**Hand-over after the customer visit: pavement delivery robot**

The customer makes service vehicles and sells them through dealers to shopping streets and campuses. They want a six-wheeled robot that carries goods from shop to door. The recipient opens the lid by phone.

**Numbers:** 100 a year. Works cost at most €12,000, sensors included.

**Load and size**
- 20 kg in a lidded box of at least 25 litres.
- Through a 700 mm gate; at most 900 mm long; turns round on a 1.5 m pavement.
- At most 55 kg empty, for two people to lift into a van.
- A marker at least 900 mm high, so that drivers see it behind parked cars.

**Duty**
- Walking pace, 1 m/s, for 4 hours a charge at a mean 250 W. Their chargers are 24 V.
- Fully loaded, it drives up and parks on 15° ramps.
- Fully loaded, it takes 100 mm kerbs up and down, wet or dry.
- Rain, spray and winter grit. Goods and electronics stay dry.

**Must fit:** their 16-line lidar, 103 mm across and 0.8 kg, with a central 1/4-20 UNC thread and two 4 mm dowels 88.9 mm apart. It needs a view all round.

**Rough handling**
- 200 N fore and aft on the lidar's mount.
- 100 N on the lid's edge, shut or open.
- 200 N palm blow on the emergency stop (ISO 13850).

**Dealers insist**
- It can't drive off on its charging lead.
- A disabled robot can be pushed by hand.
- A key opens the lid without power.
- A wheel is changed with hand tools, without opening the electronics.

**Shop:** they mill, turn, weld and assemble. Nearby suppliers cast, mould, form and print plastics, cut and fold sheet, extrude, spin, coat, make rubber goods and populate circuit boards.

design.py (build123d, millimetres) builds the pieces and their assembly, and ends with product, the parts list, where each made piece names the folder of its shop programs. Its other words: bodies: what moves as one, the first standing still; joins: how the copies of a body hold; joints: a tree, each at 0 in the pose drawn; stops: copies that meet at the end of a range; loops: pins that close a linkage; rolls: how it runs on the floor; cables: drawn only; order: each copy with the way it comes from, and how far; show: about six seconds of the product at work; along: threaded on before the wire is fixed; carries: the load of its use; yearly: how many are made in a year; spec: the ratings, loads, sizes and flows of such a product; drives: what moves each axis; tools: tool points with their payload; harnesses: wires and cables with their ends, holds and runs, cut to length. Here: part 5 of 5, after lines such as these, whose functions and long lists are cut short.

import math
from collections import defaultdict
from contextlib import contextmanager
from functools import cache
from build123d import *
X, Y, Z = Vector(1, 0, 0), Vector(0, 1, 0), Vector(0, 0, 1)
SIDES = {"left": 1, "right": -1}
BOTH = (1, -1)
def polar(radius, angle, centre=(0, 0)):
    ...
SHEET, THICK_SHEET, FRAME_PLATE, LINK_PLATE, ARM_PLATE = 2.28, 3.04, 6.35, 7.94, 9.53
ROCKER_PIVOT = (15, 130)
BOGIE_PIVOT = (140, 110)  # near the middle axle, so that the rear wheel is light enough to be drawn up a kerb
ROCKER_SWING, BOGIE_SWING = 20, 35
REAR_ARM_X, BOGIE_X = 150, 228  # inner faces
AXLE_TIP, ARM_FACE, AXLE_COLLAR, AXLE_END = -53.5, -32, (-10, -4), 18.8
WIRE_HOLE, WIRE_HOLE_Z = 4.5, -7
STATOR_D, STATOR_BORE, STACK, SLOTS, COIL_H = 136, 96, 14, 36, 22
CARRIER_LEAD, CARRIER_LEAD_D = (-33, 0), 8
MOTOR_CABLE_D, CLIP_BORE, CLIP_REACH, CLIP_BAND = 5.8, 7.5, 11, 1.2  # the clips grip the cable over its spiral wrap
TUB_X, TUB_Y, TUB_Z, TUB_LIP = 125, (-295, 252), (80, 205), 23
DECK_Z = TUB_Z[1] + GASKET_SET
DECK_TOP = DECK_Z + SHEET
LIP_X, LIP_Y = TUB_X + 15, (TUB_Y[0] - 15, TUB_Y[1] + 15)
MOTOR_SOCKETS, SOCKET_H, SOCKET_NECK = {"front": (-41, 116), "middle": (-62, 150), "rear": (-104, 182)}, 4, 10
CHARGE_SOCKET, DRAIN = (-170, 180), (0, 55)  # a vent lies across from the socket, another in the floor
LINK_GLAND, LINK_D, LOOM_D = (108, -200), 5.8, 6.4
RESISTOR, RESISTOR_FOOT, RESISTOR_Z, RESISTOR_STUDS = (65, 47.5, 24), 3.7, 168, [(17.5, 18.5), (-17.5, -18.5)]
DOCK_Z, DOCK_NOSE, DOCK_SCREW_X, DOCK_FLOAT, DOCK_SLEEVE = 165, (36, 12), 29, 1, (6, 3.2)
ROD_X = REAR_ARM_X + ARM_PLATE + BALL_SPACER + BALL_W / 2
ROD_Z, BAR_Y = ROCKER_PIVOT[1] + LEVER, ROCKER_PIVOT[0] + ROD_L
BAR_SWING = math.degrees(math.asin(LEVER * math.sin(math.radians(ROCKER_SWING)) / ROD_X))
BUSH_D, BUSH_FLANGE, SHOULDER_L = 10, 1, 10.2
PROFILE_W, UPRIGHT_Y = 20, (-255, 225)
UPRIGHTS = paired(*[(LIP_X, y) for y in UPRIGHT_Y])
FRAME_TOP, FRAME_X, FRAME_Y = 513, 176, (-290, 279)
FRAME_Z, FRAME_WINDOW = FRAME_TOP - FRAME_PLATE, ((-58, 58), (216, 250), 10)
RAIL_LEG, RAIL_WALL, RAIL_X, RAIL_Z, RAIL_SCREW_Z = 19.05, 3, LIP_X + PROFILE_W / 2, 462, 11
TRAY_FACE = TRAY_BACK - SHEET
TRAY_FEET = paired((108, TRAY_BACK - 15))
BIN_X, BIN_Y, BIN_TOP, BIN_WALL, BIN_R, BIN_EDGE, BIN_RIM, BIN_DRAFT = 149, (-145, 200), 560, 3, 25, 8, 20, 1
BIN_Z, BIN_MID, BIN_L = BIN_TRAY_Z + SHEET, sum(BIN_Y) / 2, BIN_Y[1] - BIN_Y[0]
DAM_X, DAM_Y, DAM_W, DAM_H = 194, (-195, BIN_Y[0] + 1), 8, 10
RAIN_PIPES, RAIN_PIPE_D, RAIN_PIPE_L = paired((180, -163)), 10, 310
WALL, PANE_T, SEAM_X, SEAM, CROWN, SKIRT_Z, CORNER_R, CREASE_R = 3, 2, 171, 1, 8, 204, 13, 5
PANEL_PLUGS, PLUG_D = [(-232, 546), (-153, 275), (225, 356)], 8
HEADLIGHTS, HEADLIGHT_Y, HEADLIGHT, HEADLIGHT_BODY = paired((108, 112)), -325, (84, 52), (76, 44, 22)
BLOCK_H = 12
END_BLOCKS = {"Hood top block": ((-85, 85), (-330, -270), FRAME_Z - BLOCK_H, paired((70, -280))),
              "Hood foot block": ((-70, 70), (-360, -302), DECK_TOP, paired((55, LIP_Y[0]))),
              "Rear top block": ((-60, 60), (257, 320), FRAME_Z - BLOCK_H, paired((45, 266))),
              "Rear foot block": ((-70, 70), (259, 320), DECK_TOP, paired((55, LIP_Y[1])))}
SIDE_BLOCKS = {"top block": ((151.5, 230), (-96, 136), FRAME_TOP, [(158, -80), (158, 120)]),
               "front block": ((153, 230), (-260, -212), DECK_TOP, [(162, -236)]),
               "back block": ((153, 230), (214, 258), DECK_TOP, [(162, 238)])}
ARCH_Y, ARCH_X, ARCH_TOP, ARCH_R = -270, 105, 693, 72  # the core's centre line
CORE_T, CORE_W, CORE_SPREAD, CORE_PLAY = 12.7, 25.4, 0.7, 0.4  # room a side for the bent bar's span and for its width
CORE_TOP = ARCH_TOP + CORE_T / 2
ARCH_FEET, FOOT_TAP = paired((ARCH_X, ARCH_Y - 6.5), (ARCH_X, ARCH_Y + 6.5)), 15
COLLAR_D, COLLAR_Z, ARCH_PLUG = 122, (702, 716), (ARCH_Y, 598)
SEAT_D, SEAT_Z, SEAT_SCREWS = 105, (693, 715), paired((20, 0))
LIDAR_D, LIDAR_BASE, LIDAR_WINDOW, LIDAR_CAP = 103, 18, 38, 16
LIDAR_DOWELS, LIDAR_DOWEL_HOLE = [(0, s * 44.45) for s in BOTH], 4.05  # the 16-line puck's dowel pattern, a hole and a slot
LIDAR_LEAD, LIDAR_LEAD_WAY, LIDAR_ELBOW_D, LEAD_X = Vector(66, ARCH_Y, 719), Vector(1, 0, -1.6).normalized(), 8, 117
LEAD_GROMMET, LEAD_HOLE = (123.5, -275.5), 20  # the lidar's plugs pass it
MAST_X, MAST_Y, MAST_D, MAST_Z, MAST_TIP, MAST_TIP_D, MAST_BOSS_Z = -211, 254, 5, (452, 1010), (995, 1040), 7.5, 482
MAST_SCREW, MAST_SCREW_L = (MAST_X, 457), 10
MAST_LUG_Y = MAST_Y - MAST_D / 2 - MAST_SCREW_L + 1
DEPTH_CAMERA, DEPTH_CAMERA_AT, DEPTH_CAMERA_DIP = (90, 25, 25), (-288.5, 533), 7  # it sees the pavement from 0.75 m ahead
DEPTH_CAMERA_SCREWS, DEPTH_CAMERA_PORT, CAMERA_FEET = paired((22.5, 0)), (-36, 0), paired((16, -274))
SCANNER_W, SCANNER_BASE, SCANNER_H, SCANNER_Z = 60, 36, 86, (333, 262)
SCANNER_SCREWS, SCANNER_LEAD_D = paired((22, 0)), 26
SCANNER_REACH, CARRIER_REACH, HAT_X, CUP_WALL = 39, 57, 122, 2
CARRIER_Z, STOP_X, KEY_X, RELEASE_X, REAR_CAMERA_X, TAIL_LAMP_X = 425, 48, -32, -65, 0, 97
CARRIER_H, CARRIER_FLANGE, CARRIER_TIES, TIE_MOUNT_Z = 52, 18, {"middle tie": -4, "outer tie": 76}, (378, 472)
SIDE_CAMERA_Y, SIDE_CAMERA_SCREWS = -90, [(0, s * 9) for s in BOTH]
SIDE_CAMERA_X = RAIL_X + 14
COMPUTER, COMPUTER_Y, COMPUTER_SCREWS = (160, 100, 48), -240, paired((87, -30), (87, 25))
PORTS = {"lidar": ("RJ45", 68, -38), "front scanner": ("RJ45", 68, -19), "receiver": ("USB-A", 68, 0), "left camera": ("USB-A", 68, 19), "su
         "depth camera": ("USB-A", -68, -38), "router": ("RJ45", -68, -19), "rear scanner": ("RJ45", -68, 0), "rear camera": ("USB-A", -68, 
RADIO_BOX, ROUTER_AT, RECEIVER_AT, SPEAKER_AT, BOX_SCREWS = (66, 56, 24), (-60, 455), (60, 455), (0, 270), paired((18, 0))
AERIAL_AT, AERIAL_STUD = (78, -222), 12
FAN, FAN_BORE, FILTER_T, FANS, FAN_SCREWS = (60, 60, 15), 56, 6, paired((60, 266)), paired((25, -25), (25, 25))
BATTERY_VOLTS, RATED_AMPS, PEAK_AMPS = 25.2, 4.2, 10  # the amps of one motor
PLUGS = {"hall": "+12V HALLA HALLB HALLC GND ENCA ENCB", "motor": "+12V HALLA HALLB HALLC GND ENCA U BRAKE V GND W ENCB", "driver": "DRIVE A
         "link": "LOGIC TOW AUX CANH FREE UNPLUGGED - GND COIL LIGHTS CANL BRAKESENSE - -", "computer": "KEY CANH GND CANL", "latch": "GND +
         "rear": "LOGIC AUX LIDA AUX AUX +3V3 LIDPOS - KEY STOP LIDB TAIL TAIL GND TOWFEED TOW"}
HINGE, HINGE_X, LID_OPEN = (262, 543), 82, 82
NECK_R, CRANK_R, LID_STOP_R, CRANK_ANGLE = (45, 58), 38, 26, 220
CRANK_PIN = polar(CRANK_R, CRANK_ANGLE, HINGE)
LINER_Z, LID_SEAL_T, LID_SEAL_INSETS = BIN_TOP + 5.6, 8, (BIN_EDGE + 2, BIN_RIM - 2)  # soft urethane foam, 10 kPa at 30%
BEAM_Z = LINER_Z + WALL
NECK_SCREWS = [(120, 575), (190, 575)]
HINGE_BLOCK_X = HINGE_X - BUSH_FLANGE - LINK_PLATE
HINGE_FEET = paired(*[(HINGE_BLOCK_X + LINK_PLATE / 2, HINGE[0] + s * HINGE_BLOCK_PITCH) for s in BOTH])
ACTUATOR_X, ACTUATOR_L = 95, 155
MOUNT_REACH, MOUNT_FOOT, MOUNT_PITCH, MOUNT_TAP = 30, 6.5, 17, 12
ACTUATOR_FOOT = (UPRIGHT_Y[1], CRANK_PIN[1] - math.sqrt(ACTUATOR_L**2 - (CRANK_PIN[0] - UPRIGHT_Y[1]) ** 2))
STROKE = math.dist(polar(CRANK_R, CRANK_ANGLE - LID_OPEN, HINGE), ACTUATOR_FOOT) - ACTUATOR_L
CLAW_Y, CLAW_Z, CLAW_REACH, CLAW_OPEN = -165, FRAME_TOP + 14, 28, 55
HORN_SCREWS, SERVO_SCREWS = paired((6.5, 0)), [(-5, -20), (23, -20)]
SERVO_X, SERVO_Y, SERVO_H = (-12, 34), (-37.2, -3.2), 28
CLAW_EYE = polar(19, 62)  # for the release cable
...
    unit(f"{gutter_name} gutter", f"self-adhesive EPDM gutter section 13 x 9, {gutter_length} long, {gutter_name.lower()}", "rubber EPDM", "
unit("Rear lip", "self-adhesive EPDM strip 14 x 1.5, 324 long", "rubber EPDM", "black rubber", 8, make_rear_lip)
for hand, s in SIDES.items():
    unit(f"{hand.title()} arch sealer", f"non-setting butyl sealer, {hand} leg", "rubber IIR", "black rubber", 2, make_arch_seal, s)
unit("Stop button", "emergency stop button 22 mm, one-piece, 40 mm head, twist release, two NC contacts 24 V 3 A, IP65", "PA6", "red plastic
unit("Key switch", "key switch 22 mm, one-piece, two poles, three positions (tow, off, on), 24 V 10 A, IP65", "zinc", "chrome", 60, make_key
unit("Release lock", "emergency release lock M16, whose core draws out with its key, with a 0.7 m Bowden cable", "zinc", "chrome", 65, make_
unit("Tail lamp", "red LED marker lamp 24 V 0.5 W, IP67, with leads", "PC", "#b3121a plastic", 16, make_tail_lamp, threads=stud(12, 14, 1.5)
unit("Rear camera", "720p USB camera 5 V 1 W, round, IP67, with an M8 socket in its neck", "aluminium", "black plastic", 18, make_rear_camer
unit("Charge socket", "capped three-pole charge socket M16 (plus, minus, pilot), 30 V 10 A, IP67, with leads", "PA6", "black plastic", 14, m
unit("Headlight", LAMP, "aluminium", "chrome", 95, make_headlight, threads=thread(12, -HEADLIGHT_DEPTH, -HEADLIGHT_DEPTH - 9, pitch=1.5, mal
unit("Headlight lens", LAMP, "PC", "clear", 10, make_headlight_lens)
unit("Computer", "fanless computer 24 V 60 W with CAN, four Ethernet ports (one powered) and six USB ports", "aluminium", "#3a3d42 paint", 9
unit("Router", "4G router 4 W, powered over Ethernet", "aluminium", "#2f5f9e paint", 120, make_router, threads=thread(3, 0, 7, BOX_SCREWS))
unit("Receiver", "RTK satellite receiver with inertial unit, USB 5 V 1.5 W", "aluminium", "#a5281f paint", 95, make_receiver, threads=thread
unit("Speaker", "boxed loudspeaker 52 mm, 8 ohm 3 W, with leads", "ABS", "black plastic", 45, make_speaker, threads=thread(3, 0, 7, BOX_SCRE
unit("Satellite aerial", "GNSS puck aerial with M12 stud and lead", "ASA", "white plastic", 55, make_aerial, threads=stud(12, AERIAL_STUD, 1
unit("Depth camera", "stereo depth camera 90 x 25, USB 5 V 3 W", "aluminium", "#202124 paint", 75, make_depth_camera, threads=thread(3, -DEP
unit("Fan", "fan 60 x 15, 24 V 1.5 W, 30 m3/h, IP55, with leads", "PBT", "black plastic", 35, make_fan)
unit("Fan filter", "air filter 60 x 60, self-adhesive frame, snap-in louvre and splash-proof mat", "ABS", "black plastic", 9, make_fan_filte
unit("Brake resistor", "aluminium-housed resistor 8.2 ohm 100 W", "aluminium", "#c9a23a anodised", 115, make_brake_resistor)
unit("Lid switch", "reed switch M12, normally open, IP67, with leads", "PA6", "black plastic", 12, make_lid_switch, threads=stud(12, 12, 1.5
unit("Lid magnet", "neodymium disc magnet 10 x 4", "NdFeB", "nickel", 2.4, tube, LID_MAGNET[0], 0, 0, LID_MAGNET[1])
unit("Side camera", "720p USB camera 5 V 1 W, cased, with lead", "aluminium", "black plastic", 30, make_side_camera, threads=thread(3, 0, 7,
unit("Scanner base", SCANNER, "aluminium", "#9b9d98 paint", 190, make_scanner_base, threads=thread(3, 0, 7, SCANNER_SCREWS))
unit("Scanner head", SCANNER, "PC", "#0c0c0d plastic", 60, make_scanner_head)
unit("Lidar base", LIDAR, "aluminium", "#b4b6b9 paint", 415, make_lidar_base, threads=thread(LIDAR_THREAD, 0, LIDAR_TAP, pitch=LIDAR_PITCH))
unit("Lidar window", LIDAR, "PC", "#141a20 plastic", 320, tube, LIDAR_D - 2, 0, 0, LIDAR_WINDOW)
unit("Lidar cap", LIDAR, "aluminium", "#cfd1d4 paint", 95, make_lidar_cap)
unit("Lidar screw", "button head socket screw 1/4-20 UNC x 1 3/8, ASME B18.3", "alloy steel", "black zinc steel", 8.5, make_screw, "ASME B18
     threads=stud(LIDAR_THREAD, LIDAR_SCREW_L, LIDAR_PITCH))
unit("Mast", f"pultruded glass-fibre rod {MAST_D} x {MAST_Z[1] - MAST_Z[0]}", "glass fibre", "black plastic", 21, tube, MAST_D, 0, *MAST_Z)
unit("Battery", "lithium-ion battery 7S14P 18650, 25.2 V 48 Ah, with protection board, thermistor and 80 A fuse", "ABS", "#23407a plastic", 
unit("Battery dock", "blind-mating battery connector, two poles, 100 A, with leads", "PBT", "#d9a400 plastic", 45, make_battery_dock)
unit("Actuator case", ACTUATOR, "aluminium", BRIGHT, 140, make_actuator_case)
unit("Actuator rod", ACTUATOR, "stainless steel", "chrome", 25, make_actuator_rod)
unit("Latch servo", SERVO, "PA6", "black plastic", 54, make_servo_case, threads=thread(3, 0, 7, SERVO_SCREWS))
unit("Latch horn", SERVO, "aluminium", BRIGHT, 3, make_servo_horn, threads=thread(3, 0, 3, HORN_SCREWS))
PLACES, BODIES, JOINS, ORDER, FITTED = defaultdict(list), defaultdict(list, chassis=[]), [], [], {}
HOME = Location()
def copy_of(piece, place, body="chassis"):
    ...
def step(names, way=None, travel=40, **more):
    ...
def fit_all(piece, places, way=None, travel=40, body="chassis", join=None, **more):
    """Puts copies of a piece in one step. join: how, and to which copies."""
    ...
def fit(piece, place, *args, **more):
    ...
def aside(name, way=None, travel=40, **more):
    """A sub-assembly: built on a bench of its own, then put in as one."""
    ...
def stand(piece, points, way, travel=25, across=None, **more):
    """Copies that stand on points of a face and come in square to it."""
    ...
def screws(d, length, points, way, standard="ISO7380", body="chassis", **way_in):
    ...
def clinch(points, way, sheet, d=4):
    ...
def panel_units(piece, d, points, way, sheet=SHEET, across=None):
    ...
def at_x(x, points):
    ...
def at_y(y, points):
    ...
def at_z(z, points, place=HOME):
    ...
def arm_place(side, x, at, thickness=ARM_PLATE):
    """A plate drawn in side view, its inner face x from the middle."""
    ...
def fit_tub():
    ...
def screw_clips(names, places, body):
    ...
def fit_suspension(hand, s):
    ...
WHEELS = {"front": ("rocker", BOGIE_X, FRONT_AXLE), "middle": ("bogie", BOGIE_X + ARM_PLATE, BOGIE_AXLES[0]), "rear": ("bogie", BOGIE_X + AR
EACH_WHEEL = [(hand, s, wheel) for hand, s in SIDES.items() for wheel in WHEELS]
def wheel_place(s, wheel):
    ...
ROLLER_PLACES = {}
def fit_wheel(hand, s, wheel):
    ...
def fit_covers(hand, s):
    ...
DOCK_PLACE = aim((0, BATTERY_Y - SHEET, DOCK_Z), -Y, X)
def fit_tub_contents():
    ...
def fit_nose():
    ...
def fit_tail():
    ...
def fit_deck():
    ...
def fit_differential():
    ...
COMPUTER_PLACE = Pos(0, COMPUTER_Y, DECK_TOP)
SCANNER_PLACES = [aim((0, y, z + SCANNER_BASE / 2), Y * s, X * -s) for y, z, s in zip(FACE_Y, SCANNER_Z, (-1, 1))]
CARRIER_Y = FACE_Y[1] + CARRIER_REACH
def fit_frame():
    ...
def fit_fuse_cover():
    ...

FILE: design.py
def fit_top_frame():
    with aside("top frame", Z):
        frame = fit("Top frame", Pos(0, 0, FRAME_Z))
        clinch(at_z(FRAME_TOP, FRAME_NUTS_ABOVE), Z, frame)
        clinch(at_z(FRAME_Z, FRAME_NUTS_BELOW), -Z, frame)
        fit("Lidar grommet", Pos(*LEAD_GROMMET, FRAME_Z), Z, 10, join=("snap", frame))
        clinch(at_z(FRAME_Z, CAMERA_FEET), -Z, frame, 3)
        fit("Camera bracket", HOME, Z)
        screws(3, 12, at_z(FRAME_TOP + WALL, CAMERA_FEET), Z)
        fit("Depth camera", DEPTH_CAMERA_PLACE, -Y)
        screws(3, 8, at_z(-DEPTH_CAMERA[2] - WALL, DEPTH_CAMERA_SCREWS, DEPTH_CAMERA_PLACE), -DEPTH_CAMERA_PLACE.z_axis.direction)
        panel_units("Lid switch", 12, at_z(FRAME_TOP, [LID_SWITCH]), Z, FRAME_PLATE, Y)
        panel_units("Satellite aerial", 12, at_z(FRAME_TOP, [AERIAL_AT]), Z, FRAME_PLATE)
        fit_all("Hinge block", [arm_place(s, HINGE_BLOCK_X, HINGE, LINK_PLATE) for s in BOTH], Z)
        screws(4, 16, at_z(FRAME_Z, HINGE_FEET), -Z)
        horn = aim((0, CLAW_Y, CLAW_Z), -Y, X)
        step([copy_of("Latch servo", Pos(0, CLAW_Y, FRAME_TOP)), copy_of("Latch horn", horn, "claw")], Z)
        screws(3, 12, at_z(FRAME_Z, about((0, CLAW_Y), SERVO_SCREWS)), -Z)
        fit("Claw", horn * Pos(0, 0, -THICK_SHEET), Y, 10, "claw")
        screws(3, 6, at_z(-THICK_SHEET, HORN_SCREWS, horn), Y, body="claw")
        fit("Sheath bracket", Pos(SHEATH_X, CLAW_Y, FRAME_TOP), Z)
        screws(4, 8, at_z(FRAME_TOP + SHEET, SHEATH_SCREWS), Z)
        stand(f"Standoff M4x{SHEATH_POST}", at_z(FRAME_TOP, SHEATH_CLIPS), Z)
        screw_clips(("sheath clip 1", "sheath clip 2"), [Pos(*at, FRAME_TOP + SHEATH_POST) for at in SHEATH_CLIPS], "chassis")
        fit("Rain dam", Pos(0, 0, FRAME_TOP), Z, 70, join=("glue", frame))  # self-adhesive
    screws(5, 20, at_z(FRAME_TOP, UPRIGHTS), Z)
    screws(4, 12, at_z(FRAME_TOP, TRAY_FEET), Z)
    stand("Rain pipe", at_z(FRAME_TOP, RAIN_PIPES), Z, RAIN_PIPE_L + 20, join=("glue", frame))


ACTUATOR_WAY = (Vector(0, *CRANK_PIN) - Vector(0, *ACTUATOR_FOOT)).normalized()
ACTUATOR_PLACE = aim((ACTUATOR_X, *ACTUATOR_FOOT), ACTUATOR_WAY, X)


def fit_hinges():
    step([copy_of("Actuator case", ACTUATOR_PLACE, "actuator case"), copy_of("Actuator rod", ACTUATOR_PLACE, "actuator rod")], Z, 170)
    stand("Shoulder screw 6", at_x(LIP_X - PROFILE_W / 2 - MOUNT_REACH, [ACTUATOR_FOOT]), -X)
    for hand, s in SIDES.items():
        with aside(f"{hand} gooseneck", Z, 60):
            neck = fit("Gooseneck", arm_place(s, HINGE_X, HINGE, LINK_PLATE), body="lid")
            stand("Flanged bush", at_x(s * HINGE_X, [HINGE]), X * -s, body="lid", join=("press", neck))
        stand("Shoulder screw 8", at_x(s * (HINGE_X - BUSH_FLANGE), [HINGE]), X * s)
        FITTED[f"{hand} lid stop"] = screws(5, 8, at_x(s * HINGE_X, [polar(LID_STOP_R, CRANK_ANGLE, HINGE)]), X * -s, "ISO4762", "lid", travel=24)[0]
    stand("Shoulder screw 6", at_x(HINGE_X + LINK_PLATE, [CRANK_PIN]), X, body="lid")


def fit_lid_frame():
    front = fit("Striker beam", HOME, Z, 40, "lid")
    fit("Striker pin", aim((0, STRIKER_Y - STRIKER_L / 2, STRIKER_Z), Y), -Y, 30, "lid", ("glue", front))
    fit("Lid magnet", Pos(*LID_SWITCH, BEAM_Z), body="lid", join=("glue", front), path=[Z * -4.5, X * 30])
    with aside("hinge beam", Z):
        back = fit("Hinge beam", HOME, body="lid")
        for s in BOTH:
            stand("Insert M4", at_x(s * HINGE_X, NECK_SCREWS), X * s, body="lid", join=("press", back))
    for s in BOTH:
        screws(4, 16, at_x(s * (HINGE_X + LINK_PLATE), NECK_SCREWS), X * s, body="lid")
    with aside("lid liner", X, 320):
        liner = fit("Lid liner", Pos(0, BIN_MID, LINER_Z), body="lid", join=("glue", front, back))
        fit("Lid seal", Pos(0, BIN_MID, LINER_Z - LID_SEAL_T), -Z, body="lid", join=("glue", liner))

def fit_end_panel(panel, end, place):
    way, face = place.z_axis.direction, place * Pos(0, 0, SCANNER_REACH)
    with aside(panel.lower(), way, 180):
        skin = fit(panel, HOME)
        for piece in ("top block", "foot block", "cup"):
            fit(f"{end} {piece}", HOME, -way, join=("glue", skin))
        fit("Front gutter" if panel == "Hood" else "Rear lip", HOME, -Z, 15, join=("glue", skin))
        if panel == "Hood":
            bezel = fit("Camera bezel", HOME, way, join=("glue", skin))
            fit("Camera window", PANE_PLACE, -way, join=("glue", bezel))
    screws(4, 20, at_z(FRAME_Z - BLOCK_H, END_BLOCKS[f"{end} top block"][3]), -Z)
    screws(4, 16, at_z(DECK_TOP + BLOCK_H, END_BLOCKS[f"{end} foot block"][3]), Z)
    step([copy_of("Scanner base", face), copy_of("Scanner head", face * aim((0, SCANNER_BASE / 2, SCANNER_W / 2), Y))], way, 60)
    for point in at_z(-CUP_WALL - SHEET, SCANNER_SCREWS, face):  # from the open sides
        screws(3, 10, [point], -way, path=[way * -14, Z * 30, X * math.copysign(200, point.X)])


def fit_arch():
    lidar = Pos(0, ARCH_Y, SEAT_Z[1])
    with aside("arch", Z, 80):
        core = fit("Arch core", Pos(0, ARCH_Y))
        seat = fit("Lidar seat", Pos(0, ARCH_Y, SEAT_Z[0]), Z)
        screws(5, 16, at_z(-SEAT_COUNTERBORE[1], SEAT_SCREWS, lidar), Z, "ISO4762")
        stand("Lidar dowel", at_z(-11, LIDAR_DOWELS, lidar), Z, join=("press", seat))
        cover = fit("Arch cover", HOME, Z, 190, join=("glue", core))
        for s in BOTH:
            fit("Panel plug", on_side(cover_legs(0), s, ARCH_PLUG), X * s, 25, join=("snap", cover))
        step([copy_of("Lidar base", lidar), copy_of("Lidar window", lidar * Pos(0, 0, LIDAR_BASE)),
              copy_of("Lidar cap", lidar * Pos(0, 0, LIDAR_BASE + LIDAR_WINDOW))], Z)
        stand("Lidar screw", at_z(CORE_TOP - CORE_T, [(0, ARCH_Y)]), -Z, 40)
    for hand, s in SIDES.items():
        screws(5, 16, at_z(FRAME_Z, [foot for foot in ARCH_FEET if s * foot[0] > 0]), -Z, path=[Z * -17, Y * 60, X * s * 130])
        fit(f"{hand.title()} arch sealer", HOME, join=("glue", "Hood-1"), in_place="poured")


def fit_side_panel(hand, s):
    """With a side panel off, a hand reaches the electronics and the differential's rods."""
    out, name = X * s, hand.title()
    feet = [(s * x, y) for block in ("front block", "back block") for x, y in SIDE_BLOCKS[block][3]]
    with aside(f"{hand} side", out, 80):
        panel = fit(f"{name} panel", HOME)
        for piece, way in (("window", -out), ("grille", -out), ("lens", Y), ("top block", -out), ("gutter", -out)):
            fit(f"{name} {piece}", HOME, way, 15, join=("glue", panel))
        for block, foot in zip(("front block", "back block"), feet):
            stand("Insert M4", at_z(DECK_TOP, [foot]), -Z, join=("press", fit(f"{name} {block}", HOME, -out, join=("glue", panel))))
        for seat in (on_side(glazing(0), s, at) for at in PANEL_PLUGS):
            fit("Panel plug", seat, seat.z_axis.direction, 25, join=("snap", panel))
        if s * MAST_X > 0:
            stand("Insert M4", at_y(MAST_LUG_Y, [MAST_SCREW]), -Y, 10, join=("press", fit("Mast mount", HOME, out, join=("glue", panel))))
    screws(4, 10, at_z(DECK_Z, feet), -Z)
    screws(4, 20, at_z(FRAME_TOP + BLOCK_H, [(s * x, y) for x, y in SIDE_BLOCKS["top block"][3]]), Z)


fit_tub()
for side in SIDES.items():
    fit_suspension(*side)
fit_tub_contents()
for corner in EACH_WHEEL:
    fit_wheel(*corner)
for side in SIDES.items():
    fit_covers(*side)
fit_nose()
fit_deck()
fit_tail()
fit_differential()
fit_frame()
fit_top_frame()
fit_fuse_cover()
fit("Bin", Pos(0, BIN_MID, BIN_Z), Z, 380, join=("rests", "Bin tray-1"))  # it lifts out under the open lid
fit_hinges()
fit_lid_frame()
fit_end_panel("Hood", "Hood", SCANNER_PLACES[0])
fit_end_panel("Rear panel", "Rear", SCANNER_PLACES[1])
fit_arch()
for side in SIDES.items():
    fit_side_panel(*side)
fit("Lid", HOME, Z, 60, "lid", ("glue", "Striker beam-1", "Hinge beam-1"))
fit("Mast", Pos(MAST_X, MAST_Y), Z, 60, join=("glue", "Mast mount-1"))
screws(4, MAST_SCREW_L, at_y(MAST_Y - MAST_D / 2 - MAST_SCREW_L, [MAST_SCREW]), -Y)
fit("Mast tip", Pos(MAST_X, MAST_Y, MAST_TIP[0]), Z, join=("glue", "Mast-1"))


# ---- Wiring
# Rails
#   BAT      battery, 25.2 V (21 to 29.4), 80 A fuse in the pack, 100 A dock, AWG6: 32 A with all motors at rated torque, 68 A at peak
#   CHARGE   the socket feeds BAT through an ideal diode and a 10 A fuse: its contacts are dead, and neither a short nor a reversed charger draws current
#   DRIVE    left and right, each BAT through a 30 A fuse and a 40 A relay (12.6 A, 30 A peak), then a 10 A fuse to each driver (4.2 A, 10 A peak)
#   BRAKES   BAT through a 3 A fuse, the brake relay and the brake transistor, 1.8 A, then a 0.5 A fuse to each brake; no motor can feed it
#   KEY      BAT through a 10 A fuse (LOGIC) and the key switch, 6.5 A at most at 21 V: computer with cameras, router and receiver 72 W, SENSORS 19 W, AUX 36 W, +5V 10 W
#   AUX      KEY through a 3 A fuse, 1.5 A: drivers' logic, precharge, stop chain, lid actuator, fans, headlights, corner and tail lamps
#   TOW      LOGIC through a 0.5 A fuse (TOWFEED) and the second contacts of stop button and key switch, 20 mA
#   SENSORS  12 V converter on the control board, 3 A fuse, 1.3 A: lidar and both scanners, each by a lead beside its Ethernet cable
#   +12V     a converter on each driver: gate drivers, Hall latches and encoder; +5V, 3 A converter on the control board: latch, speaker, watchdog relay
# Each hub motor, with its brake, Hall latches and encoder, has a driver, a socket in the tub's wall and a motor cable of its own.
# The control board drives the lid actuator (reading its position and current) and the tail lamps through the rear loom, and the latch (reading its angle),
# corner lamps, fans and speaker through their leads; a reed switch tells it that the lid is shut. Cameras, router and receiver take data and power from the computer.
# The stop button and the watchdog relay lie in series with the coils of all three relays: either cuts DRIVE and BRAKES, and the brakes close. The button stops the lid too.
# They also turn the brake transistor off, should the relay weld. The safety controller switches that transistor by itself (FREE), so that the brakes close and open
# while the motors hold, and reads both stages back (BRAKESENSE). The charger's plug bridges the pilot to minus, which drops the watchdog relay.
# Braking current goes back to the pack, through diodes if the relays are open; above 30.7 V a chopper puts it into the brake resistor (115 W).
# With the key at TOW only the brakes are fed, and the robot can be pushed until the stop button is struck. A flat pack is first charged or changed.
HARNESSES = []
WIRE_GAUGES = {"heavy": "AWG18 PTFE", "light": "AWG24 PTFE"}
HIGH_CURRENT = {"amps": 8.5}  # Micro-Fit contacts for AWG18
COLOURS = {"GND": "black", "CANH": "yellow", "CANL": "green", "AUX": "orange", "KEY": "brown", "STOP": "violet", "COIL": "violet", "LIDA": "blue", "LIDB": "white", "U": "yellow", "V": "green", "W": "blue",
           "HALLA": "white", "HALLB": "grey", "HALLC": "violet", "+12V": "orange", "BRAKE": "brown", "LIGHTS": "grey", "TAIL": "grey", "SERVO": "white", "SPKB": "black",
           "ENCA": "pink", "ENCB": "red", "BRAKES": "brown", "TOW": "pink", "LIDPOS": "yellow", "LATCHPOS": "yellow", "FANS": "black",
           "FREE": "blue", "BRAKESENSE": "brown", "UNPLUGGED": "white", "PILOT": "white"}
IN_HUB = [62, 33, 62, 33, 15]
CUT_LIST = {"front motor cable": [100, 56, 95, *IN_HUB], "middle motor cable": [86, 185, 145, *IN_HUB], "rear motor cable": [115, 200, 170, *IN_HUB],
            "front socket lead": [98], "middle socket lead": [150], "rear socket lead": [195],
            "left front driver lead": [60], "right front driver lead": [90], "middle driver lead": [46], "left rear driver lead": [55], "right rear driver lead": [42],
            "battery lead": [185], "resistor lead": [135, 85], "charge lead": [175, 190], "headlight lead": [120], "link": [265, 170],
            "computer lead": [85], "speaker lead": [50], "latch lead": [170], "lid switch lead": [155], "corner lamp lead": [55, 145], "fan lead": [60],
            "rear loom": [115, 75, 85, 75, 65, 120, 80, 95, 31, 78, 107, 107, 255], "lidar cable": [340, 140, 170], "front scanner cable": [49, 85, 130],
            "receiver cable": [195], "router cable": [200], "depth camera cable": [315], "camera cable": [265], "aerial lead": [54],
            "rear sensor loom": [185, 280, 95, 107, 107, 107, 235, 95, 100, 75]}


def harness(name, after, ends, runs, holds=None, **conductors):
    """Each run lists its ends and holds, with the points that it is led along between them; the free lengths come from the cut list."""
    lengths = iter(CUT_LIST.get(name, CUT_LIST.get(name.partition(" ")[2], ())))
    runs = [run if isinstance(run, dict) else {"via": run} for run in runs]
    with_lengths = lambda via: [item for stop in via[:-1] for item in ([stop, next(lengths, 0)] if isinstance(stop, str) else [stop])] + via[-1:]
    HARNESSES.append({"name": name, "after": after, "ends": ends, "holds": holds or {}, "runs": [run | {"via": with_lengths(run["via"])} for run in runs], **conductors})


def header(board, number):
    return {"board": board, "ref": f"J{number}"}


def end_on(copy, at, out, by="lead", **more):
    return {"on": copy, "by": by, "at": at, "out": out, **more}


def wire(net, start, end, amps, size=None):
    return [net, start, end, f"{size or WIRE_GAUGES['heavy' if amps > 2 else 'light']} {COLOURS.get(net, 'red')}", amps]


def one_to_one(nets, start, end, heavy):
    return [wire(net, f"{start}.{pin}", f"{end}.{pin}", heavy.get(net.split(">")[-1], 0.5)) for pin, net in enumerate(nets.split(), 1) if net != "-"]


def hybrid_cable(kind, d, start, end, cores):
    return {"kind": kind, "d": d, "from": start, "to": end, "cores": [[net, str(pin), str(pin), f"{COLOURS.get(net, 'red')} {size}", amps] for pin, net, size, amps in cores]}


def cores_of(nets, heavy):
    return [(pin, net, "AWG18" if heavy.get(net, 0) > 2 else "AWG26", heavy.get(net, 0.5)) for pin, net in enumerate(nets.split(), 1) if net != "-"]


def wire_motor(k, hand, s, wheel):
    place, name, (y, z) = wheel_place(s, wheel), f"{hand} {wheel}", MOTOR_SOCKETS[wheel]
    hub, out, fitted = lambda up, along: (place * Pos(0, up, along)).position, X * s, {"after": FITTED[f"{name} wheel screw"]}
    side = lambda *points: [Vector(s * u, v, w) for u, v, w in points]
    over_bogie, over_rocker, exit_angle = {"front": ([], [], 180),
                                           "middle": (side((183, 178, 104), (181, 150, 146)), side((176, 15, 170)), 16),
                                           "rear": (side((194, 180, 150), (192, 125, 150)), side((187, 15, 170), (172, -34, 171)), 0)}[wheel]
    # The M17 plug is crimped on last: hub cover, axle plate and axle nut come on over the cable's bare end
    ends = {"plug": end_on(FITTED[f"{name} socket"], (s * (TUB_X + SOCKET_H), y, z), out, "M17 12", exit=(0, *polar(1, exit_angle)), fitted_in_place=True,
                           keyed="each wheel's insert has its own key position") | fitted,
            "hall": header(f"Hall board-{k}", 1) | {"fitted_in_place": True}, "jacket": {"on": f"Axle-{k}", "by": "strip", "at": hub(0, AXLE_TIP + 6), "along": out},
            "coils": end_on(f"Stator-{k}", hub(-STATOR_BORE / 2 - 5.5, -COIL_H / 2 + 0.7), Z, "solder", row=Y, pitch=1.5), "brake": end_on(f"Brake magnet-{k}", hub(CARRIER_LEAD[0], 0), -out, "solder", row=Y, pitch=1.2)}
    holds = {f"clip {n}": FITTED[f"{name} clip {n}"] | fitted for n in (1, 2)}
    holds |= {dab: {"by": "glue", "on": f"Stator carrier-{k}", "at": hub(way * 21, WIRE_HOLE_Z + 0.5), "along": Z * way} for dab, way in (("upper dab", 1), ("lower dab", -1))}
    runs = [["jacket", hub(0, AXLE_TIP - 3), "clip 1"], {"via": ["clip 1", *over_bogie, "clip 2", *over_rocker, "plug"], "cover": "spiral"},
            ["jacket", hub(1.5, -12), hub(6, WIRE_HOLE_Z), "upper dab", "hall"], ["jacket", hub(-1.2, -12), hub(-6, WIRE_HOLE_Z), "lower dab", "coils"], ["lower dab", "brake"]]
    inner = [*(f"hall.{pin}" for pin in range(1, 7)), "coils.1", "brake.1", "coils.2", "brake.2", "coils.3", "hall.7"]
    sizes = [{"hall": ("AWG28", 0.06), "coils": ("AWG20", RATED_AMPS), "brake": ("AWG26", 0.3)}[pin.split(".")[0]] for pin in inner]
    cores = [(pin, net, *size) for pin, (net, size) in enumerate(zip(PLUGS["motor"].split(), sizes), 1)]
    cable = lambda start, end: [hybrid_cable("12x0.14 robot cable", MOTOR_CABLE_D, start, end, cores)]
    harness(f"{name} motor cable", f"Brake magnet-{k}", ends, runs, holds, cables=cable("plug", "jacket"),
            wires=[wire(net, f"jacket.{pin}", inner[pin - 1], amps, f"{size} PTFE") for pin, net, size, amps in cores])
    ends = {"socket": end_on(FITTED[f"{name} socket"], (s * (TUB_X - SOCKET_NECK), y, z), -out),
            "driver": header(f"Motor driver-{k}", 1) | HIGH_CURRENT | {"fitted_in_place": True}}  # once the socket's nut is on
    in_tub = side(*{"front": [(98, -62, 122)], "middle": [(92, -95, 140), (98, -150, 126)], "rear": [(88, -130, 174), (90, -180, 152), (102, -230, 132)]}[wheel])
    harness(f"{name} socket lead", "@battery tray", ends, [["socket", *in_tub, "driver"]], cables=cable("socket", "driver"))
    ends = {"outlet": header("Power board-1", k) | HIGH_CURRENT | {"keyed": "wired one to one, it works either way round"}, "driver": header(f"Motor driver-{k}", 2) | HIGH_CURRENT}
    harness(f"{name} driver lead", "@battery tray", ends, [{"via": ["outlet", "driver"], "cover": "twisted"}],
            wires=one_to_one(f"DRIVE{k}>" + PLUGS["driver"], "outlet", "driver", dict.fromkeys(("DRIVE", "GND"), RATED_AMPS)))


def wire_tub():
    for net, x, number in (("BAT", 8, 7), ("GND", -8, 12)):
        ends = {"dock": end_on("Battery dock-1", at_z(DOCK_H, [(x, 0)], DOCK_PLACE)[0], -Y), "board": header("Power board-1", number) | {"by": "ring M5"}}
        harness(f"{net} battery lead", "@battery tray", ends, [["dock", (x - 8, -10, DOCK_Z), "board"]], wires=[wire(net, "dock.1", "board.1", 68, "AWG6 silicone")])
    tips = {hand: at_z(RESISTOR[2] / 2, [(s * (RESISTOR[0] / 2 + 10), 0)], RESISTOR_PLACE)[0] for hand, s in SIDES.items()}
    harness("resistor lead", "@battery tray", {"board": header("Power board-1", 13), **{hand: end_on("Brake resistor-1", tips[hand], X * s, "solder") for hand, s in SIDES.items()}},
            [["board", (10, -255, 135), (58, -270, 155), "left"], ["board", (-55, -270, 145), "right"]], wires=[wire("DUMP", "board.1", "right.1", 3.8), wire("LOGIC", "board.2", "left.1", 3.8)])
    ends = {"socket": end_on("Charge socket-1", (TUB_X - 10, *CHARGE_SOCKET), -X, row=Y, pitch=4), "board": header("Power board-1", 8), "pilot": header("Power board-1", 14)}
    poles = [wire(net, f"socket.{pin}", f"board.{pin}", 10, "AWG16 silicone") for pin, net in enumerate(("GND", "CHARGE"), 1)]
    harness("charge lead", "@battery tray", ends, [["socket", "board"], ["socket", "pilot"]], wires=[*poles, wire("PILOT", "socket.3", "pilot.1", 0.01)])
    for k, (hand, (x, z)) in enumerate(zip(SIDES, HEADLIGHTS), 1):
        ends = {"lamp": end_on(f"Headlight-{k}", (x, TUB_Y[0] + 9, z), Y, row=Z, pitch=2), "board": header("Power board-1", 9 + k) | {"fitted_in_place": True}}  # once the lamp's nut is on
        harness(f"{hand} headlight lead", FITTED["headlight nuts"][k - 1], ends,
                [{"via": ["lamp", (0.7 * x, -268, z), "board"], "cover": "twisted"}], wires=[wire(net, f"lamp.{pin}", f"board.{pin}", 0.25, "AWG20") for pin, net in enumerate(("AUX", "LIGHTS"), 1)])
    x, y = LINK_GLAND  # the link's loop lets the body be raised far enough to unplug it
    ends = {"power": header("Power board-1", 9) | HIGH_CURRENT | {"after": "Deck gasket-1"}, "control": header("Control board-1", 1) | HIGH_CURRENT | {"after": "Computer-1", "fitted_in_place": True}}
    harness("link", "@deck", ends, [["power", (10, y - 25, 140), (-28, y - 10, 160), (10, y + 10, 175), (x - 18, y, 178), "gland", (x - 3, y, 270), (70, y - 8, 328), "control"]],
            {"gland": {"by": "Cable gland-1", "at": (x, y, DECK_TOP + 5.5), "along": Z}},
            cables=[hybrid_cable("11x0.14 cable", LINK_D, "power", "control", cores_of(PLUGS["link"], {"LOGIC": 6.5, "GND": 6.5, "AUX": 1}))])  # CAN on a twisted pair


def rail_ties(s):
    """The ties from a rear upright forward along the rail."""
    k = BOTH.index(s) + 1
    along = {f"tie {n}": {"tie": f"Rail-{k}", "at": (s * (RAIL_X + 9), 290 - 105 * n, RAIL_Z + 8), "along": -Y} for n in range(1, 5)}
    return {"upright": FITTED[f"upright tie {k + 2}"]} | along


def over_rail(s):
    return [(s * 158, -170, 484), (s * 135, -205, 490), (s * 105, -215, 440)]


def wire_body():
    control, done = "Control board-1", "@right gooseneck"
    harness("computer lead", "Computer-1", {"control": header(control, 2), "computer": port("supply")}, [{"via": ["control", "computer"], "cover": "twisted"}],
            wires=one_to_one(PLUGS["computer"], "control", "computer", {"KEY": 3.4, "GND": 3.4}))
    harness("speaker lead", "Computer-1", {"control": header(control, 7), "speaker": end_on("Speaker-1", (0, TRAY_FACE - 14, SPEAKER_AT[1] + 26), Z, row=X, pitch=1.5)},
            [{"via": ["control", (-8, -182, 318), "speaker"], "cover": "twisted"}], wires=[wire(net, f"control.{pin}", f"speaker.{pin}", 0.5) for pin, net in enumerate(("SPKA", "SPKB"), 1)])
    harness("latch lead", "@top frame", {"control": header(control, 6), "servo": end_on("Latch servo-1", (10, CLAW_Y + SERVO_Y[0], FRAME_TOP + DAM_H + 7), -Y, row=X, pitch=1.4)},
            [["servo", (10, -224, 512), (3, -200, 420), "control"]], wires=[wire(net, f"control.{pin}", f"servo.{pin}", 1) for pin, net in enumerate(PLUGS["latch"].split(), 1)])
    harness("lid switch lead", "@top frame", {"control": header(control, 8), "switch": end_on("Lid switch-1", (*LID_SWITCH, FRAME_TOP - 12), -Z, row=X, pitch=1.4)},
            [{"via": ["switch", (112, -178, 425), "control"], "cover": "twisted"}], wires=[wire("LIDSHUT", "control.1", "switch.1", 0.01), wire("GND", "control.3", "switch.2", 0.01)])
    for k, (hand, s) in enumerate(SIDES.items(), 1):
        harness(f"{hand} corner lamp lead", "@top frame", {"control": header(control, 3 + k), "lamp": header(f"Lamp board-{k}", 1)},
                [{"via": ["lamp", (s * 180, -272, 378), "tie", (s * 110, -195, 365), "control"], "cover": "twisted"}], {"tie": FITTED[f"upright tie {k}"]},
                wires=[wire("AUX", "control.1", "lamp.1", 0.04), wire(f"{hand.upper()}>RETURN", "control.2", "lamp.2", 0.04)])
        fan = end_on(f"Fan-{k}", (s * 80, TRAY_FACE - 10, FANS[0][1] + FAN[1] / 2), Z, row=X, pitch=1.4)
        harness(f"{hand} fan lead", "Computer-1", {"control": header(control, 8 + k), "fan": fan}, [{"via": ["control", (s * 74, -186, 320), "fan"], "cover": "twisted"}],
                wires=one_to_one("AUX FANS", "control", "fan", {}))
    behind = lambda copy, x, depth, by="lead": end_on(copy, (x, CARRIER_Y - depth, CARRIER_Z), -Y, by, row=X, pitch=2 if by == "lead" else 5)
    ends = {"control": header(control, 3) | HIGH_CURRENT | {"fitted_in_place": True},  # once the tail lamps' nuts are on
            "stop": behind("Stop button-1", STOP_X, 36, "solder"), "key": behind("Key switch-1", KEY_X, 36, "solder"),
            "left lamp": behind("Tail lamp-1", TAIL_LAMP_X, 14), "right lamp": behind("Tail lamp-2", -TAIL_LAMP_X, 14),
            "actuator": end_on("Actuator case-1", at_z(22, [(-12, 0)], ACTUATOR_PLACE)[0], -X, row=Z, pitch=1.5),
            "jacket": {"on": "Rail-1", "by": "strip", "at": Vector(rail_ties(1)["tie 1"]["at"]) - Y * 30, "along": Y}}
    holds = rail_ties(1) | {name: {"tie": "Rear carrier-1", "at": (x, CARRIER_Y - CARRIER_FLANGE - 3, CARRIER_Z + (CARRIER_H - SHEET) / 2), "along": X} for name, x in CARRIER_TIES.items()}
    runs = [["right lamp", (-85, 262, 440), "middle tie"], ["key", (KEY_X, 240, 440), "middle tie"], ["middle tie", "outer tie"], ["stop", (STOP_X, 240, 440), "outer tie"], ["left lamp", (70, 262, 434), "outer tie"],
            ["actuator", (70, 230, 410), (52, 255, 452), "outer tie"], {"via": ["outer tie", (110, 265, 462), "upright", "tie 1", "jacket"], "cover": "braid"},
            ["jacket", "tie 2", "tie 3", "tie 4", *over_rail(1), (64, -208, 394), "control"]]
    pins = ["key.2", "stop.1", "actuator.1", "left lamp.1", "right lamp.1", "actuator.3", "actuator.4", None,
            "key.1", "stop.2", "actuator.2", "left lamp.2", "right lamp.2", "actuator.5", "stop.3", "key.4"]
    cores = cores_of(PLUGS["rear"], {"LOGIC": 6.5, "KEY": 6.5})
    wires = [wire(net, f"jacket.{pin}", pins[pin - 1], amps, f"{size} PTFE") for pin, net, size, amps in cores]
    harness("rear loom", done, ends, runs, holds, wires=[*wires, wire("TOWKEY", "stop.4", "key.3", 0.5)], cables=[hybrid_cable("15x0.14 cable", LOOM_D, "control", "jacket", cores)])


def port(name):
    kind, *at = PORTS[name]
    return end_on("Computer-1", at_z(COMPUTER[2], [at], COMPUTER_PLACE)[0], Z, kind, row=X)


def data_cable(name):
    kind, d = ("Cat6", 4.8) if PORTS[name][0] == "RJ45" else ("USB cable", 3.6)
    return {"kind": kind, "d": d, "from": name, "to": f"{name} port", "amps": 0.5}


def sensor_supply(name):
    return [wire(net, f"{name}.{pin}", f"supply.{pin}", 0.7) for pin, net in enumerate(PLUGS["sensor"].split(), 1)]


def wire_sensors():
    box_y, top, outlet = TRAY_FACE - RADIO_BOX[2], "@top frame", lambda number: header("Control board-1", number) | {"keyed": "the three outlets are alike"}
    scanner = lambda k: end_on(f"Scanner base-{k + 1}", at_z(SCANNER_REACH - 8, CENTRE, SCANNER_PLACES[k])[0], Y * BOTH[k])
    down_arch = [(x, ARCH_Y, z) for x, z in (*(polar(ARCH_R + LEAD_X - ARCH_X, a, (ARCH_X - ARCH_R, ARCH_TOP - ARCH_R)) for a in (45, 22, 0)), (LEAD_X, 560))]
    for name, after, end, points, fork, number in (("lidar", "@arch", end_on("Lidar base-1", LIDAR_LEAD, LIDAR_LEAD_WAY), [*down_arch, (*LEAD_GROMMET, FRAME_Z)], (95, -274, 410), 11),
                                                   ("front scanner", "Scanner base-1", scanner(0), [], (25, -258, 345), 12)):
        crimped = {"fitted_in_place": name == "lidar"}  # on the bench, once its lead is through the arch's cover
        ends = {name: end, f"{name} port": port(name) | crimped, "supply": outlet(number) | crimped}
        harness(f"{name} cable", after, ends, [[name, *points, "fork", f"{name} port"], {"via": ["fork", "supply"], "cover": "twisted"}],
                {"fork": {"at": fork, "along": -Z if name == "lidar" else X}}, cables=[data_cable(name)], wires=sensor_supply(name))
    depth_port = at_z(-DEPTH_CAMERA[2], [DEPTH_CAMERA_PORT], DEPTH_CAMERA_PLACE)[0]
    sensors = {"receiver": (end_on("Receiver-1", (RECEIVER_AT[0] - 12, box_y, RECEIVER_AT[1] - 12), -Y, "USB-C", row=X), [(55, -235, 410)]),
               "router": (end_on("Router-1", (ROUTER_AT[0], box_y, ROUTER_AT[1] - 12), -Y, "RJ45", row=X), [(-63, -248, 400)]),
               "depth camera": (end_on("Depth camera-1", depth_port, -DEPTH_CAMERA_PLACE.z_axis.direction, "USB-C", row=X), [(-36, -226, 536), (-36, -218, 510), (-40, -265, 420)])}
    for k, (hand, s) in enumerate(SIDES.items(), 1):
        sensors[f"{hand} camera"] = (end_on(f"Side camera-{k}", (s * SIDE_CAMERA_X, SIDE_CAMERA_Y - 14, RAIL_Z - 14), -Y), [(s * 150, -170, 430), (s * 100, -210, 340)])
    for name, (end, points) in sensors.items():
        harness(f"{name} cable", top, {name: end, f"{name} port": port(name)}, [[name, *points, f"{name} port"]], cables=[data_cable(name)])
    harness("aerial lead", top, {"aerial": end_on("Satellite aerial-1", (*AERIAL_AT, FRAME_TOP - AERIAL_STUD), -Z), "receiver": end_on("Receiver-1", (AERIAL_AT[0], box_y, RECEIVER_AT[1] + 10), -Y, "SMA")},
            [["aerial", "receiver"]], cables=[{"kind": "coax", "d": 2.8, "from": "aerial", "to": "receiver", "amps": 0.05}])
    ends = {"rear camera": end_on("Rear camera-1", (REAR_CAMERA_X, CARRIER_Y - 14, CARRIER_Z), -Y, "M8 4"), "rear scanner": scanner(1)}
    runs = [["rear camera", (-22, 216, 436), (-75, 232, 470), "upright"], ["rear scanner", (-25, 228, 310), (-85, 236, 440), "upright"],
            list(rail_ties(-1)), {"via": ["tie 4", *over_rail(-1), "fork"], "cover": "ties"}, *(["fork", f"{name} port"] for name in ends), {"via": ["fork", "supply"], "cover": "twisted"}]
    harness("rear sensor loom", "Scanner base-2", ends | {f"{name} port": port(name) for name in ends} | {"supply": outlet(13)}, runs, rail_ties(-1) | {"fork": {"at": (-85, -228, 370), "along": -Z}},
            cables=[data_cable(name) for name in ends], wires=sensor_supply("rear scanner"))


for number, corner in enumerate(EACH_WHEEL, 1):
    wire_motor(number, *corner)
wire_tub()
wire_body()
wire_sensors()

# ---- Joints and drives
def hinge(name, on, at, axis, limits=None, **more):
    return {"name": name, "type": "hinge", "on": on, "moves": name, "at": at, "axis": axis, **({"range": limits} if limits else {}), **more}


JOINTS = [hinge("bar", "chassis", (0, BAR_Y, ROD_Z), Z, either(BAR_SWING)),
          hinge("claw", "chassis", (0, CLAW_Y, CLAW_Z), -Y, (0, CLAW_OPEN)),
          hinge("lid", "chassis", (0, *HINGE), -X, (0, LID_OPEN), after={"claw": CLAW_OPEN}),
          hinge("actuator case", "chassis", ACTUATOR_PLACE.position, X),
          {"name": "lid actuator", "type": "slide", "on": "actuator case", "moves": "actuator rod", "at": ACTUATOR_PLACE.position + ACTUATOR_WAY * (ACTUATOR_L - 40),
           "axis": ACTUATOR_WAY, "range": (0, STROKE), "after": {"claw": CLAW_OPEN}}]
LOOPS = [{"between": ["actuator rod", "lid"], "at": (ACTUATOR_X, *CRANK_PIN), "axis": X}]
DRIVES = [{"joint": "lid actuator", "by": ["Actuator case-1", "Actuator rod-1"], "rated": 150, "peak": 200, "speed": 10, "brake": True},  # its screw locks itself
          {"joint": "claw", "by": ["Latch servo-1", "Latch horn-1"], "rated": 0.5, "peak": 1.4, "speed": 300}]
STOPS = [{"joint": "lid", "at": LID_OPEN, "between": [FITTED["left lid stop"], "Hinge block-1"]}]
for k, (hand, s) in enumerate(SIDES.items()):
    rocker, bogie, rod = f"{hand} rocker", f"{hand} bogie", f"{hand} rod"
    # The suspension is passive: it swings only where the ground is uneven
    JOINTS += [hinge(rocker, "chassis", (s * TUB_X, *ROCKER_PIVOT), X, either(ROCKER_SWING)),
               hinge(bogie, rocker, (s * (REAR_ARM_X + FAR - 6), *BOGIE_PIVOT), X, either(BOGIE_SWING)),
               {"name": rod, "type": "ball", "on": rocker, "moves": rod, "at": (s * ROD_X, ROCKER_PIVOT[0], ROD_Z), "axis": Y}]
    LOOPS.append({"between": [rod, "bar"], "type": "ball", "at": (s * ROD_X, BAR_Y, ROD_Z), "axis": Z})
    STOPS += [{"joint": rocker, "at": way * ROCKER_SWING, "between": ["Differential bar-1", stop]} for way, stop in zip(BOTH, FITTED["bar stops"][k::2])]
    STOPS += [{"joint": bogie, "at": way * BOGIE_SWING, "between": [FITTED[f"{bogie} housing"], stop]} for way, stop in zip(BOTH, FITTED[f"{bogie} stops"])]
for k, (hand, s, wheel) in enumerate(EACH_WHEEL, 1):
    JOINTS.append(hinge(f"{hand} {wheel} wheel", f"{hand} {WHEELS[wheel][0]}", wheel_place(s, wheel).position, X))
    DRIVES.append({"joint": f"{hand} {wheel} wheel", "by": [f"Stator-{k}", f"Magnet ring-{k}"], "rated": 4.5, "peak": 11, "speed": 900, "brake": True})
JOINTS += [hinge(roller, wheel, seat.position, seat.z_axis.direction) for roller, (wheel, seat) in ROLLER_PLACES.items()]
# Without power only a key unlatches the lid: it draws out the release lock's core, and that pulls the claw open through a Bowden cable
SHEATH = [((SHEATH_X - SHEET, CLAW_Y, SHEATH_Z), -X), ((-118, CLAW_Y, SHEATH_Z), -X), ((-158, -120, 538), Y), *((FITTED[f"sheath clip {n}"]["at"], Y) for n in (1, 2)),
          ((-157, 175, 538), Y), ((-128, 208, 536), X), ((-101, 210, 500), -Z), ((-88, 214, 445), (X + Y - Z * 2).normalized()), ((RELEASE_X, CARRIER_Y - 14, CARRIER_Z), Y)]
RELEASE_CABLE = [{"d": 1.2, "finish": "stainless steel", "through": [["claw", (CLAW_EYE[0], CLAW_Y, SHEATH_Z), -X], ["chassis", *SHEATH[0]]]},
                 {"d": 4, "finish": "black plastic", "through": [["chassis", at, way] for at, way in SHEATH]}]

def placed(piece):
    maker, sizes = MAKERS[piece]
    shape = maker(*sizes)
    return [place * shape for place in PLACES[piece]]


if __name__ == "__main__":
    assembly = Compound(children=[
        *placed("Left panel"),  # Left panel
        *placed("Right panel"),  # Right panel
        *placed("Hood"),  # Hood
        *placed("Lid"),  # Lid
        *placed("Hood cup"),  # Hood cup
        *placed("Rear cup"),  # Rear cup
        *placed("Rear panel"),  # Rear panel
        *placed("Left window"),  # Left window
        *placed("Right window"),  # Right window
        *placed("Left lens"),  # Left lens
        *placed("Right lens"),  # Right lens
        *placed("Left grille"),  # Left grille
        *placed("Right grille"),  # Right grille
        *placed("Hood top block"),  # Hood top block
        *placed("Hood foot block"),  # Hood foot block
        *placed("Rear top block"),  # Rear top block
        *placed("Rear foot block"),  # Rear foot block
        *placed("Left top block"),  # Left top block
        *placed("Right top block"),  # Right top block
        *placed("Left front block"),  # Left front block
        *placed("Right front block"),  # Right front block
        *placed("Left back block"),  # Left back block
        *placed("Right back block"),  # Right back block
        *placed("Camera bezel"),  # Camera bezel
        *placed("Camera window"),  # Camera window
        *placed("Camera bracket"),  # Camera bracket
        *placed("Nose"),  # Nose
        *placed("Tail"),  # Tail
        *placed("Tail arm"),  # Tail arm
        *placed("Tail bar"),  # Tail bar
        *placed("Arch core"),  # Arch core
        *placed("Arch cover"),  # Arch cover
        *placed("Lidar seat"),  # Lidar seat
        *placed("Mast mount"),  # Mast mount
        *placed("Mast tip"),  # Mast tip
        *placed("Bin"),  # Bin
        *placed("Bin tray"),  # Bin tray
        *placed("Lid seal"),  # Lid seal
        *placed("Lid liner"),  # Lid liner
        *placed("Hinge beam"),  # Hinge beam
        *placed("Striker beam"),  # Striker beam
        *placed("Gooseneck"),  # Gooseneck
        *placed("Hinge block"),  # Hinge block
        *placed("Actuator mount"),  # Actuator mount
        *placed("Claw"),  # Claw
        *placed("Tub"),  # Tub
        *placed("Skid"),  # Skid
        *placed("Deck gasket"),  # Deck gasket
        *placed("Deck"),  # Deck
        *placed("Top frame"),  # Top frame
        *placed("Battery tray"),  # Battery tray
        *placed("Hatch"),  # Hatch
        *placed("Hatch foam"),  # Hatch foam
        *placed("Thermal pad"),  # Thermal pad
        *placed("Electronics tray"),  # Electronics tray
        *placed("Scanner bridge"),  # Scanner bridge
        *placed("Rear carrier"),  # Rear carrier
        *placed("Lamp bracket"),  # Lamp bracket
        *placed("Upright"),  # Upright
        *placed("Rail"),  # Rail
        *placed("Front arm"),  # Front arm
        *placed("Left rear arm"),  # Left rear arm
        *placed("Right rear arm"),  # Right rear arm
        *placed("Bogie"),  # Bogie
        *placed("Pivot shaft"),  # Pivot shaft
        *placed("Rocker housing"),  # Rocker housing
        *placed("Bogie housing"),  # Bogie housing
        *placed("Bearing spacer"),  # Bearing spacer
        *placed("Rocker hub"),  # Rocker hub
        *placed("Cross tube"),  # Cross tube
        *placed("Bar post"),  # Bar post
        *placed("Differential bar"),  # Differential bar
        *placed("Axle"),  # Axle
        *placed("Hub shell"),  # Hub shell
        *placed("Hub cover"),  # Hub cover
        *placed("Stator carrier"),  # Stator carrier
        *placed("Hub cap"),  # Hub cap
        *placed("Axle plate"),  # Axle plate
        *placed("Roller rim"),  # Roller rim
        *placed("Roller keeper"),  # Roller keeper
        *placed("Rim ring"),  # Rim ring
        *placed("Road tyre"),  # Road tyre
        *placed("Motor driver"),  # Motor driver
        *placed("Power board"),  # Power board
        *placed("Control board"),  # Control board
        *placed("Lamp board"),  # Lamp board
        *placed("Hall board"),  # Hall board
        *placed("Fuse cover"),  # Fuse cover
        *placed("Cover foam"),  # Cover foam
        *placed("Rain dam"),  # Rain dam
        *placed("Baffle"),  # Baffle
        *placed("Sheath bracket"),  # Sheath bracket
        *placed("Headlight collar"),  # Headlight collar
        *placed("Left arm cover"),  # Left arm cover
        *placed("Right arm cover"),  # Right arm cover
        *placed("Left rocker cover"),  # Left rocker cover
        *placed("Right rocker cover"),  # Right rocker cover
        *placed("Bearing 6001 inner"),  # Bearing 6001 inner
        *placed("Bearing 6001 outer"),  # Bearing 6001 outer
        *placed("Bearing 6002 inner"),  # Bearing 6002 inner
        *placed("Bearing 6002 outer"),  # Bearing 6002 outer
        *placed("Bearing 6004 inner"),  # Bearing 6004 inner
        *placed("Bearing 6004 outer"),  # Bearing 6004 outer
        *placed("Clinch nut M3"),  # Clinch nut M3
        *placed("Clinch nut M4"),  # Clinch nut M4
        *placed("Clinch nut M5"),  # Clinch nut M5
        *placed("Clinch standoff M3x6"),  # Clinch standoff M3x6
        *placed("Clinch standoff M3x8"),  # Clinch standoff M3x8
        *placed("Clinch standoff M3x12"),  # Clinch standoff M3x12
        *placed("Standoff M3x20"),  # Standoff M3x20
        *placed("Standoff M4x15"),  # Standoff M4x15
        *placed("Standoff M4x25"),  # Standoff M4x25
        *placed("Tail post"),  # Tail post
        *placed("Clinch stud"),  # Clinch stud
        *placed("Nut M4"),  # Nut M4
        *placed("Dock sleeve"),  # Dock sleeve
        *placed("Dock washer"),  # Dock washer
        *placed("Panel nut M12"),  # Panel nut M12
        *placed("Panel nut M16"),  # Panel nut M16
        *placed("Panel nut M22"),  # Panel nut M22
        *placed("Axle nut"),  # Axle nut
        *placed("Circlip 17"),  # Circlip 17
        *placed("Circlip 16"),  # Circlip 16
        *placed("Axle potting"),  # Axle potting
        *placed("Corner sealer"),  # Corner sealer
        *placed("Gasket washer"),  # Gasket washer
        *placed("Hatch spacer"),  # Hatch spacer
        *placed("Nose spacer"),  # Nose spacer
        *placed("Jam nut"),  # Jam nut
        *placed("Tie rod"),  # Tie rod
        *placed("Insert M4"),  # Insert M4
        *placed("Lidar dowel"),  # Lidar dowel
        *placed("Dowel 6x16"),  # Dowel 6x16
        *placed("Dowel 6x24"),  # Dowel 6x24
        *placed("Striker pin"),  # Striker pin
        *placed("Slot nut"),  # Slot nut
        *placed("Shoulder screw 8"),  # Shoulder screw 8
        *placed("Shoulder screw 6"),  # Shoulder screw 6
        *placed("Flanged bush"),  # Flanged bush
        *placed("Bar bush"),  # Bar bush
        *placed("Pivot nut"),  # Pivot nut
        *placed("Bogie cap"),  # Bogie cap
        *placed("Rocker cap"),  # Rocker cap
        *placed("Lip seal"),  # Lip seal
        *placed("Pivot seal"),  # Pivot seal
        *placed("Cover O-ring"),  # Cover O-ring
        *placed("Key"),  # Key
        *placed("Stator"),  # Stator
        *placed("Magnet ring"),  # Magnet ring
        *placed("Encoder ring"),  # Encoder ring
        *placed("Roller"),  # Roller
        *placed("Roller pin"),  # Roller pin
        *placed("Brake magnet"),  # Brake magnet
        *placed("Brake armature"),  # Brake armature
        *placed("Bogie stop"),  # Bogie stop
        *placed("Bar stop"),  # Bar stop
        *placed("Rod end"),  # Rod end
        *placed("Rod ball"),  # Rod ball
        *placed("Ball spacer"),  # Ball spacer
        *placed("Cable clip"),  # Cable clip
        *placed("Tie mount"),  # Tie mount
        *placed("Cable gland"),  # Cable gland
        *placed("Motor socket"),  # Motor socket
        *placed("Tub vent"),  # Tub vent
        *placed("Lidar grommet"),  # Lidar grommet
        *placed("Rain pipe"),  # Rain pipe
        *placed("Panel plug"),  # Panel plug
        *placed("Left gutter"),  # Left gutter
        *placed("Right gutter"),  # Right gutter
        *placed("Front gutter"),  # Front gutter
        *placed("Rear lip"),  # Rear lip
        *placed("Left arch sealer"),  # Left arch sealer
        *placed("Right arch sealer"),  # Right arch sealer
        *placed("Stop button"),  # Stop button
        *placed("Key switch"),  # Key switch
        *placed("Release lock"),  # Release lock
        *placed("Tail lamp"),  # Tail lamp
        *placed("Rear camera"),  # Rear camera
        *placed("Charge socket"),  # Charge socket
        *placed("Headlight"),  # Headlight
        *placed("Headlight lens"),  # Headlight lens
        *placed("Computer"),  # Computer
        *placed("Router"),  # Router
        *placed("Receiver"),  # Receiver
        *placed("Speaker"),  # Speaker
        *placed("Satellite aerial"),  # Satellite aerial
        *placed("Depth camera"),  # Depth camera
        *placed("Fan"),  # Fan
        *placed("Fan filter"),  # Fan filter
        *placed("Brake resistor"),  # Brake resistor
        *placed("Lid switch"),  # Lid switch
        *placed("Lid magnet"),  # Lid magnet
        *placed("Side camera"),  # Side camera
        *placed("Scanner base"),  # Scanner base
        *placed("Scanner head"),  # Scanner head
        *placed("Lidar base"),  # Lidar base
        *placed("Lidar window"),  # Lidar window
        *placed("Lidar cap"),  # Lidar cap
        *placed("Lidar screw"),  # Lidar screw
        *placed("Mast"),  # Mast
        *placed("Battery"),  # Battery
        *placed("Battery dock"),  # Battery dock
        *placed("Actuator case"),  # Actuator case
        *placed("Actuator rod"),  # Actuator rod
        *placed("Latch servo"),  # Latch servo
        *placed("Latch horn"),  # Latch horn
        *placed("Countersunk screw M4x10"),  # Countersunk screw M4x10
        *placed("Cap screw M5x10"),  # Cap screw M5x10
        *placed("Countersunk screw M6x16"),  # Countersunk screw M6x16
        *placed("Button screw M6x20"),  # Button screw M6x20
        *placed("Button screw M4x8"),  # Button screw M4x8
        *placed("Countersunk screw M4x16"),  # Countersunk screw M4x16
        *placed("Button screw M5x16"),  # Button screw M5x16
        *placed("Button screw M4x16"),  # Button screw M4x16
        *placed("Cap screw M6x85"),  # Cap screw M6x85
        *placed("Button screw M3x6"),  # Button screw M3x6
        *placed("Countersunk screw M3x8"),  # Countersunk screw M3x8
        *placed("Button screw M3x8"),  # Button screw M3x8
        *placed("Button screw M4x12"),  # Button screw M4x12
        *placed("Button screw M4x35"),  # Button screw M4x35
        *placed("Button screw M4x10"),  # Button screw M4x10
        *placed("Button screw M4x14"),  # Button screw M4x14
        *placed("Button screw M5x20"),  # Button screw M5x20
        *placed("Cap screw M6x25"),  # Cap screw M6x25
        *placed("Button screw M3x20"),  # Button screw M3x20
        *placed("Button screw M5x8"),  # Button screw M5x8
        *placed("Cap screw M5x12"),  # Cap screw M5x12
        *placed("Button screw M3x12"),  # Button screw M3x12
        *placed("Cap screw M5x8"),  # Cap screw M5x8
        *placed("Button screw M4x20"),  # Button screw M4x20
        *placed("Button screw M3x10"),  # Button screw M3x10
        *placed("Cap screw M5x16"),  # Cap screw M5x16
    ])

product = {
    "name": "Six-wheeled pavement delivery robot",
    "yearly": 100,
    "pieces": PIECES,
    "bodies": BODIES,
    "joins": JOINS,
    "joints": JOINTS,
    "loops": LOOPS,
    "stops": STOPS,
    "drives": DRIVES,
    "rolls": {"along": -Y, "wheels": [[f"{hand} {wheel} wheel", *FITTED[f"{hand} {wheel} wheel tread"]] for hand, _, wheel in EACH_WHEEL]},
    "tools": [{"on": "Bin-1", "at": (0, BIN_MID, BIN_Z + BIN_WALL), "payload_kg": 20}],
    "carries": [{"on": ["Bin-1"], "newtons": 200}],
    "cables": RELEASE_CABLE,
    "harnesses": HARNESSES,
    "order": ORDER,
    "show": [{"light": True, "seconds": 0.3},
             {"move": {"roll": 700}, "seconds": 1.6},
             {"move": {"claw": CLAW_OPEN}, "seconds": 0.3},
             {"move": {"lid": LID_OPEN}, "seconds": 1.4},
             {"move": {"lid": 0}, "seconds": 1.2},
             {"move": {"claw": 0}, "seconds": 0.3},
             {"move": {"roll": 0}, "seconds": 1.6}],
    "spec": {"grams": 42000, "size": [590, 840, 1040], "volts": 24, "watts": 250, "run_hours": 4,
             "loads": [{"joint": "lid", "newtons": 100}, {"on": "Arch core-1", "newtons": 200, "way": Y, "at": (0, ARCH_Y, ARCH_TOP)},
                       {"on": "Stop button-1", "newtons": 200, "way": -Y, "at": (STOP_X, CARRIER_Y + 39, CARRIER_Z)}]},
}
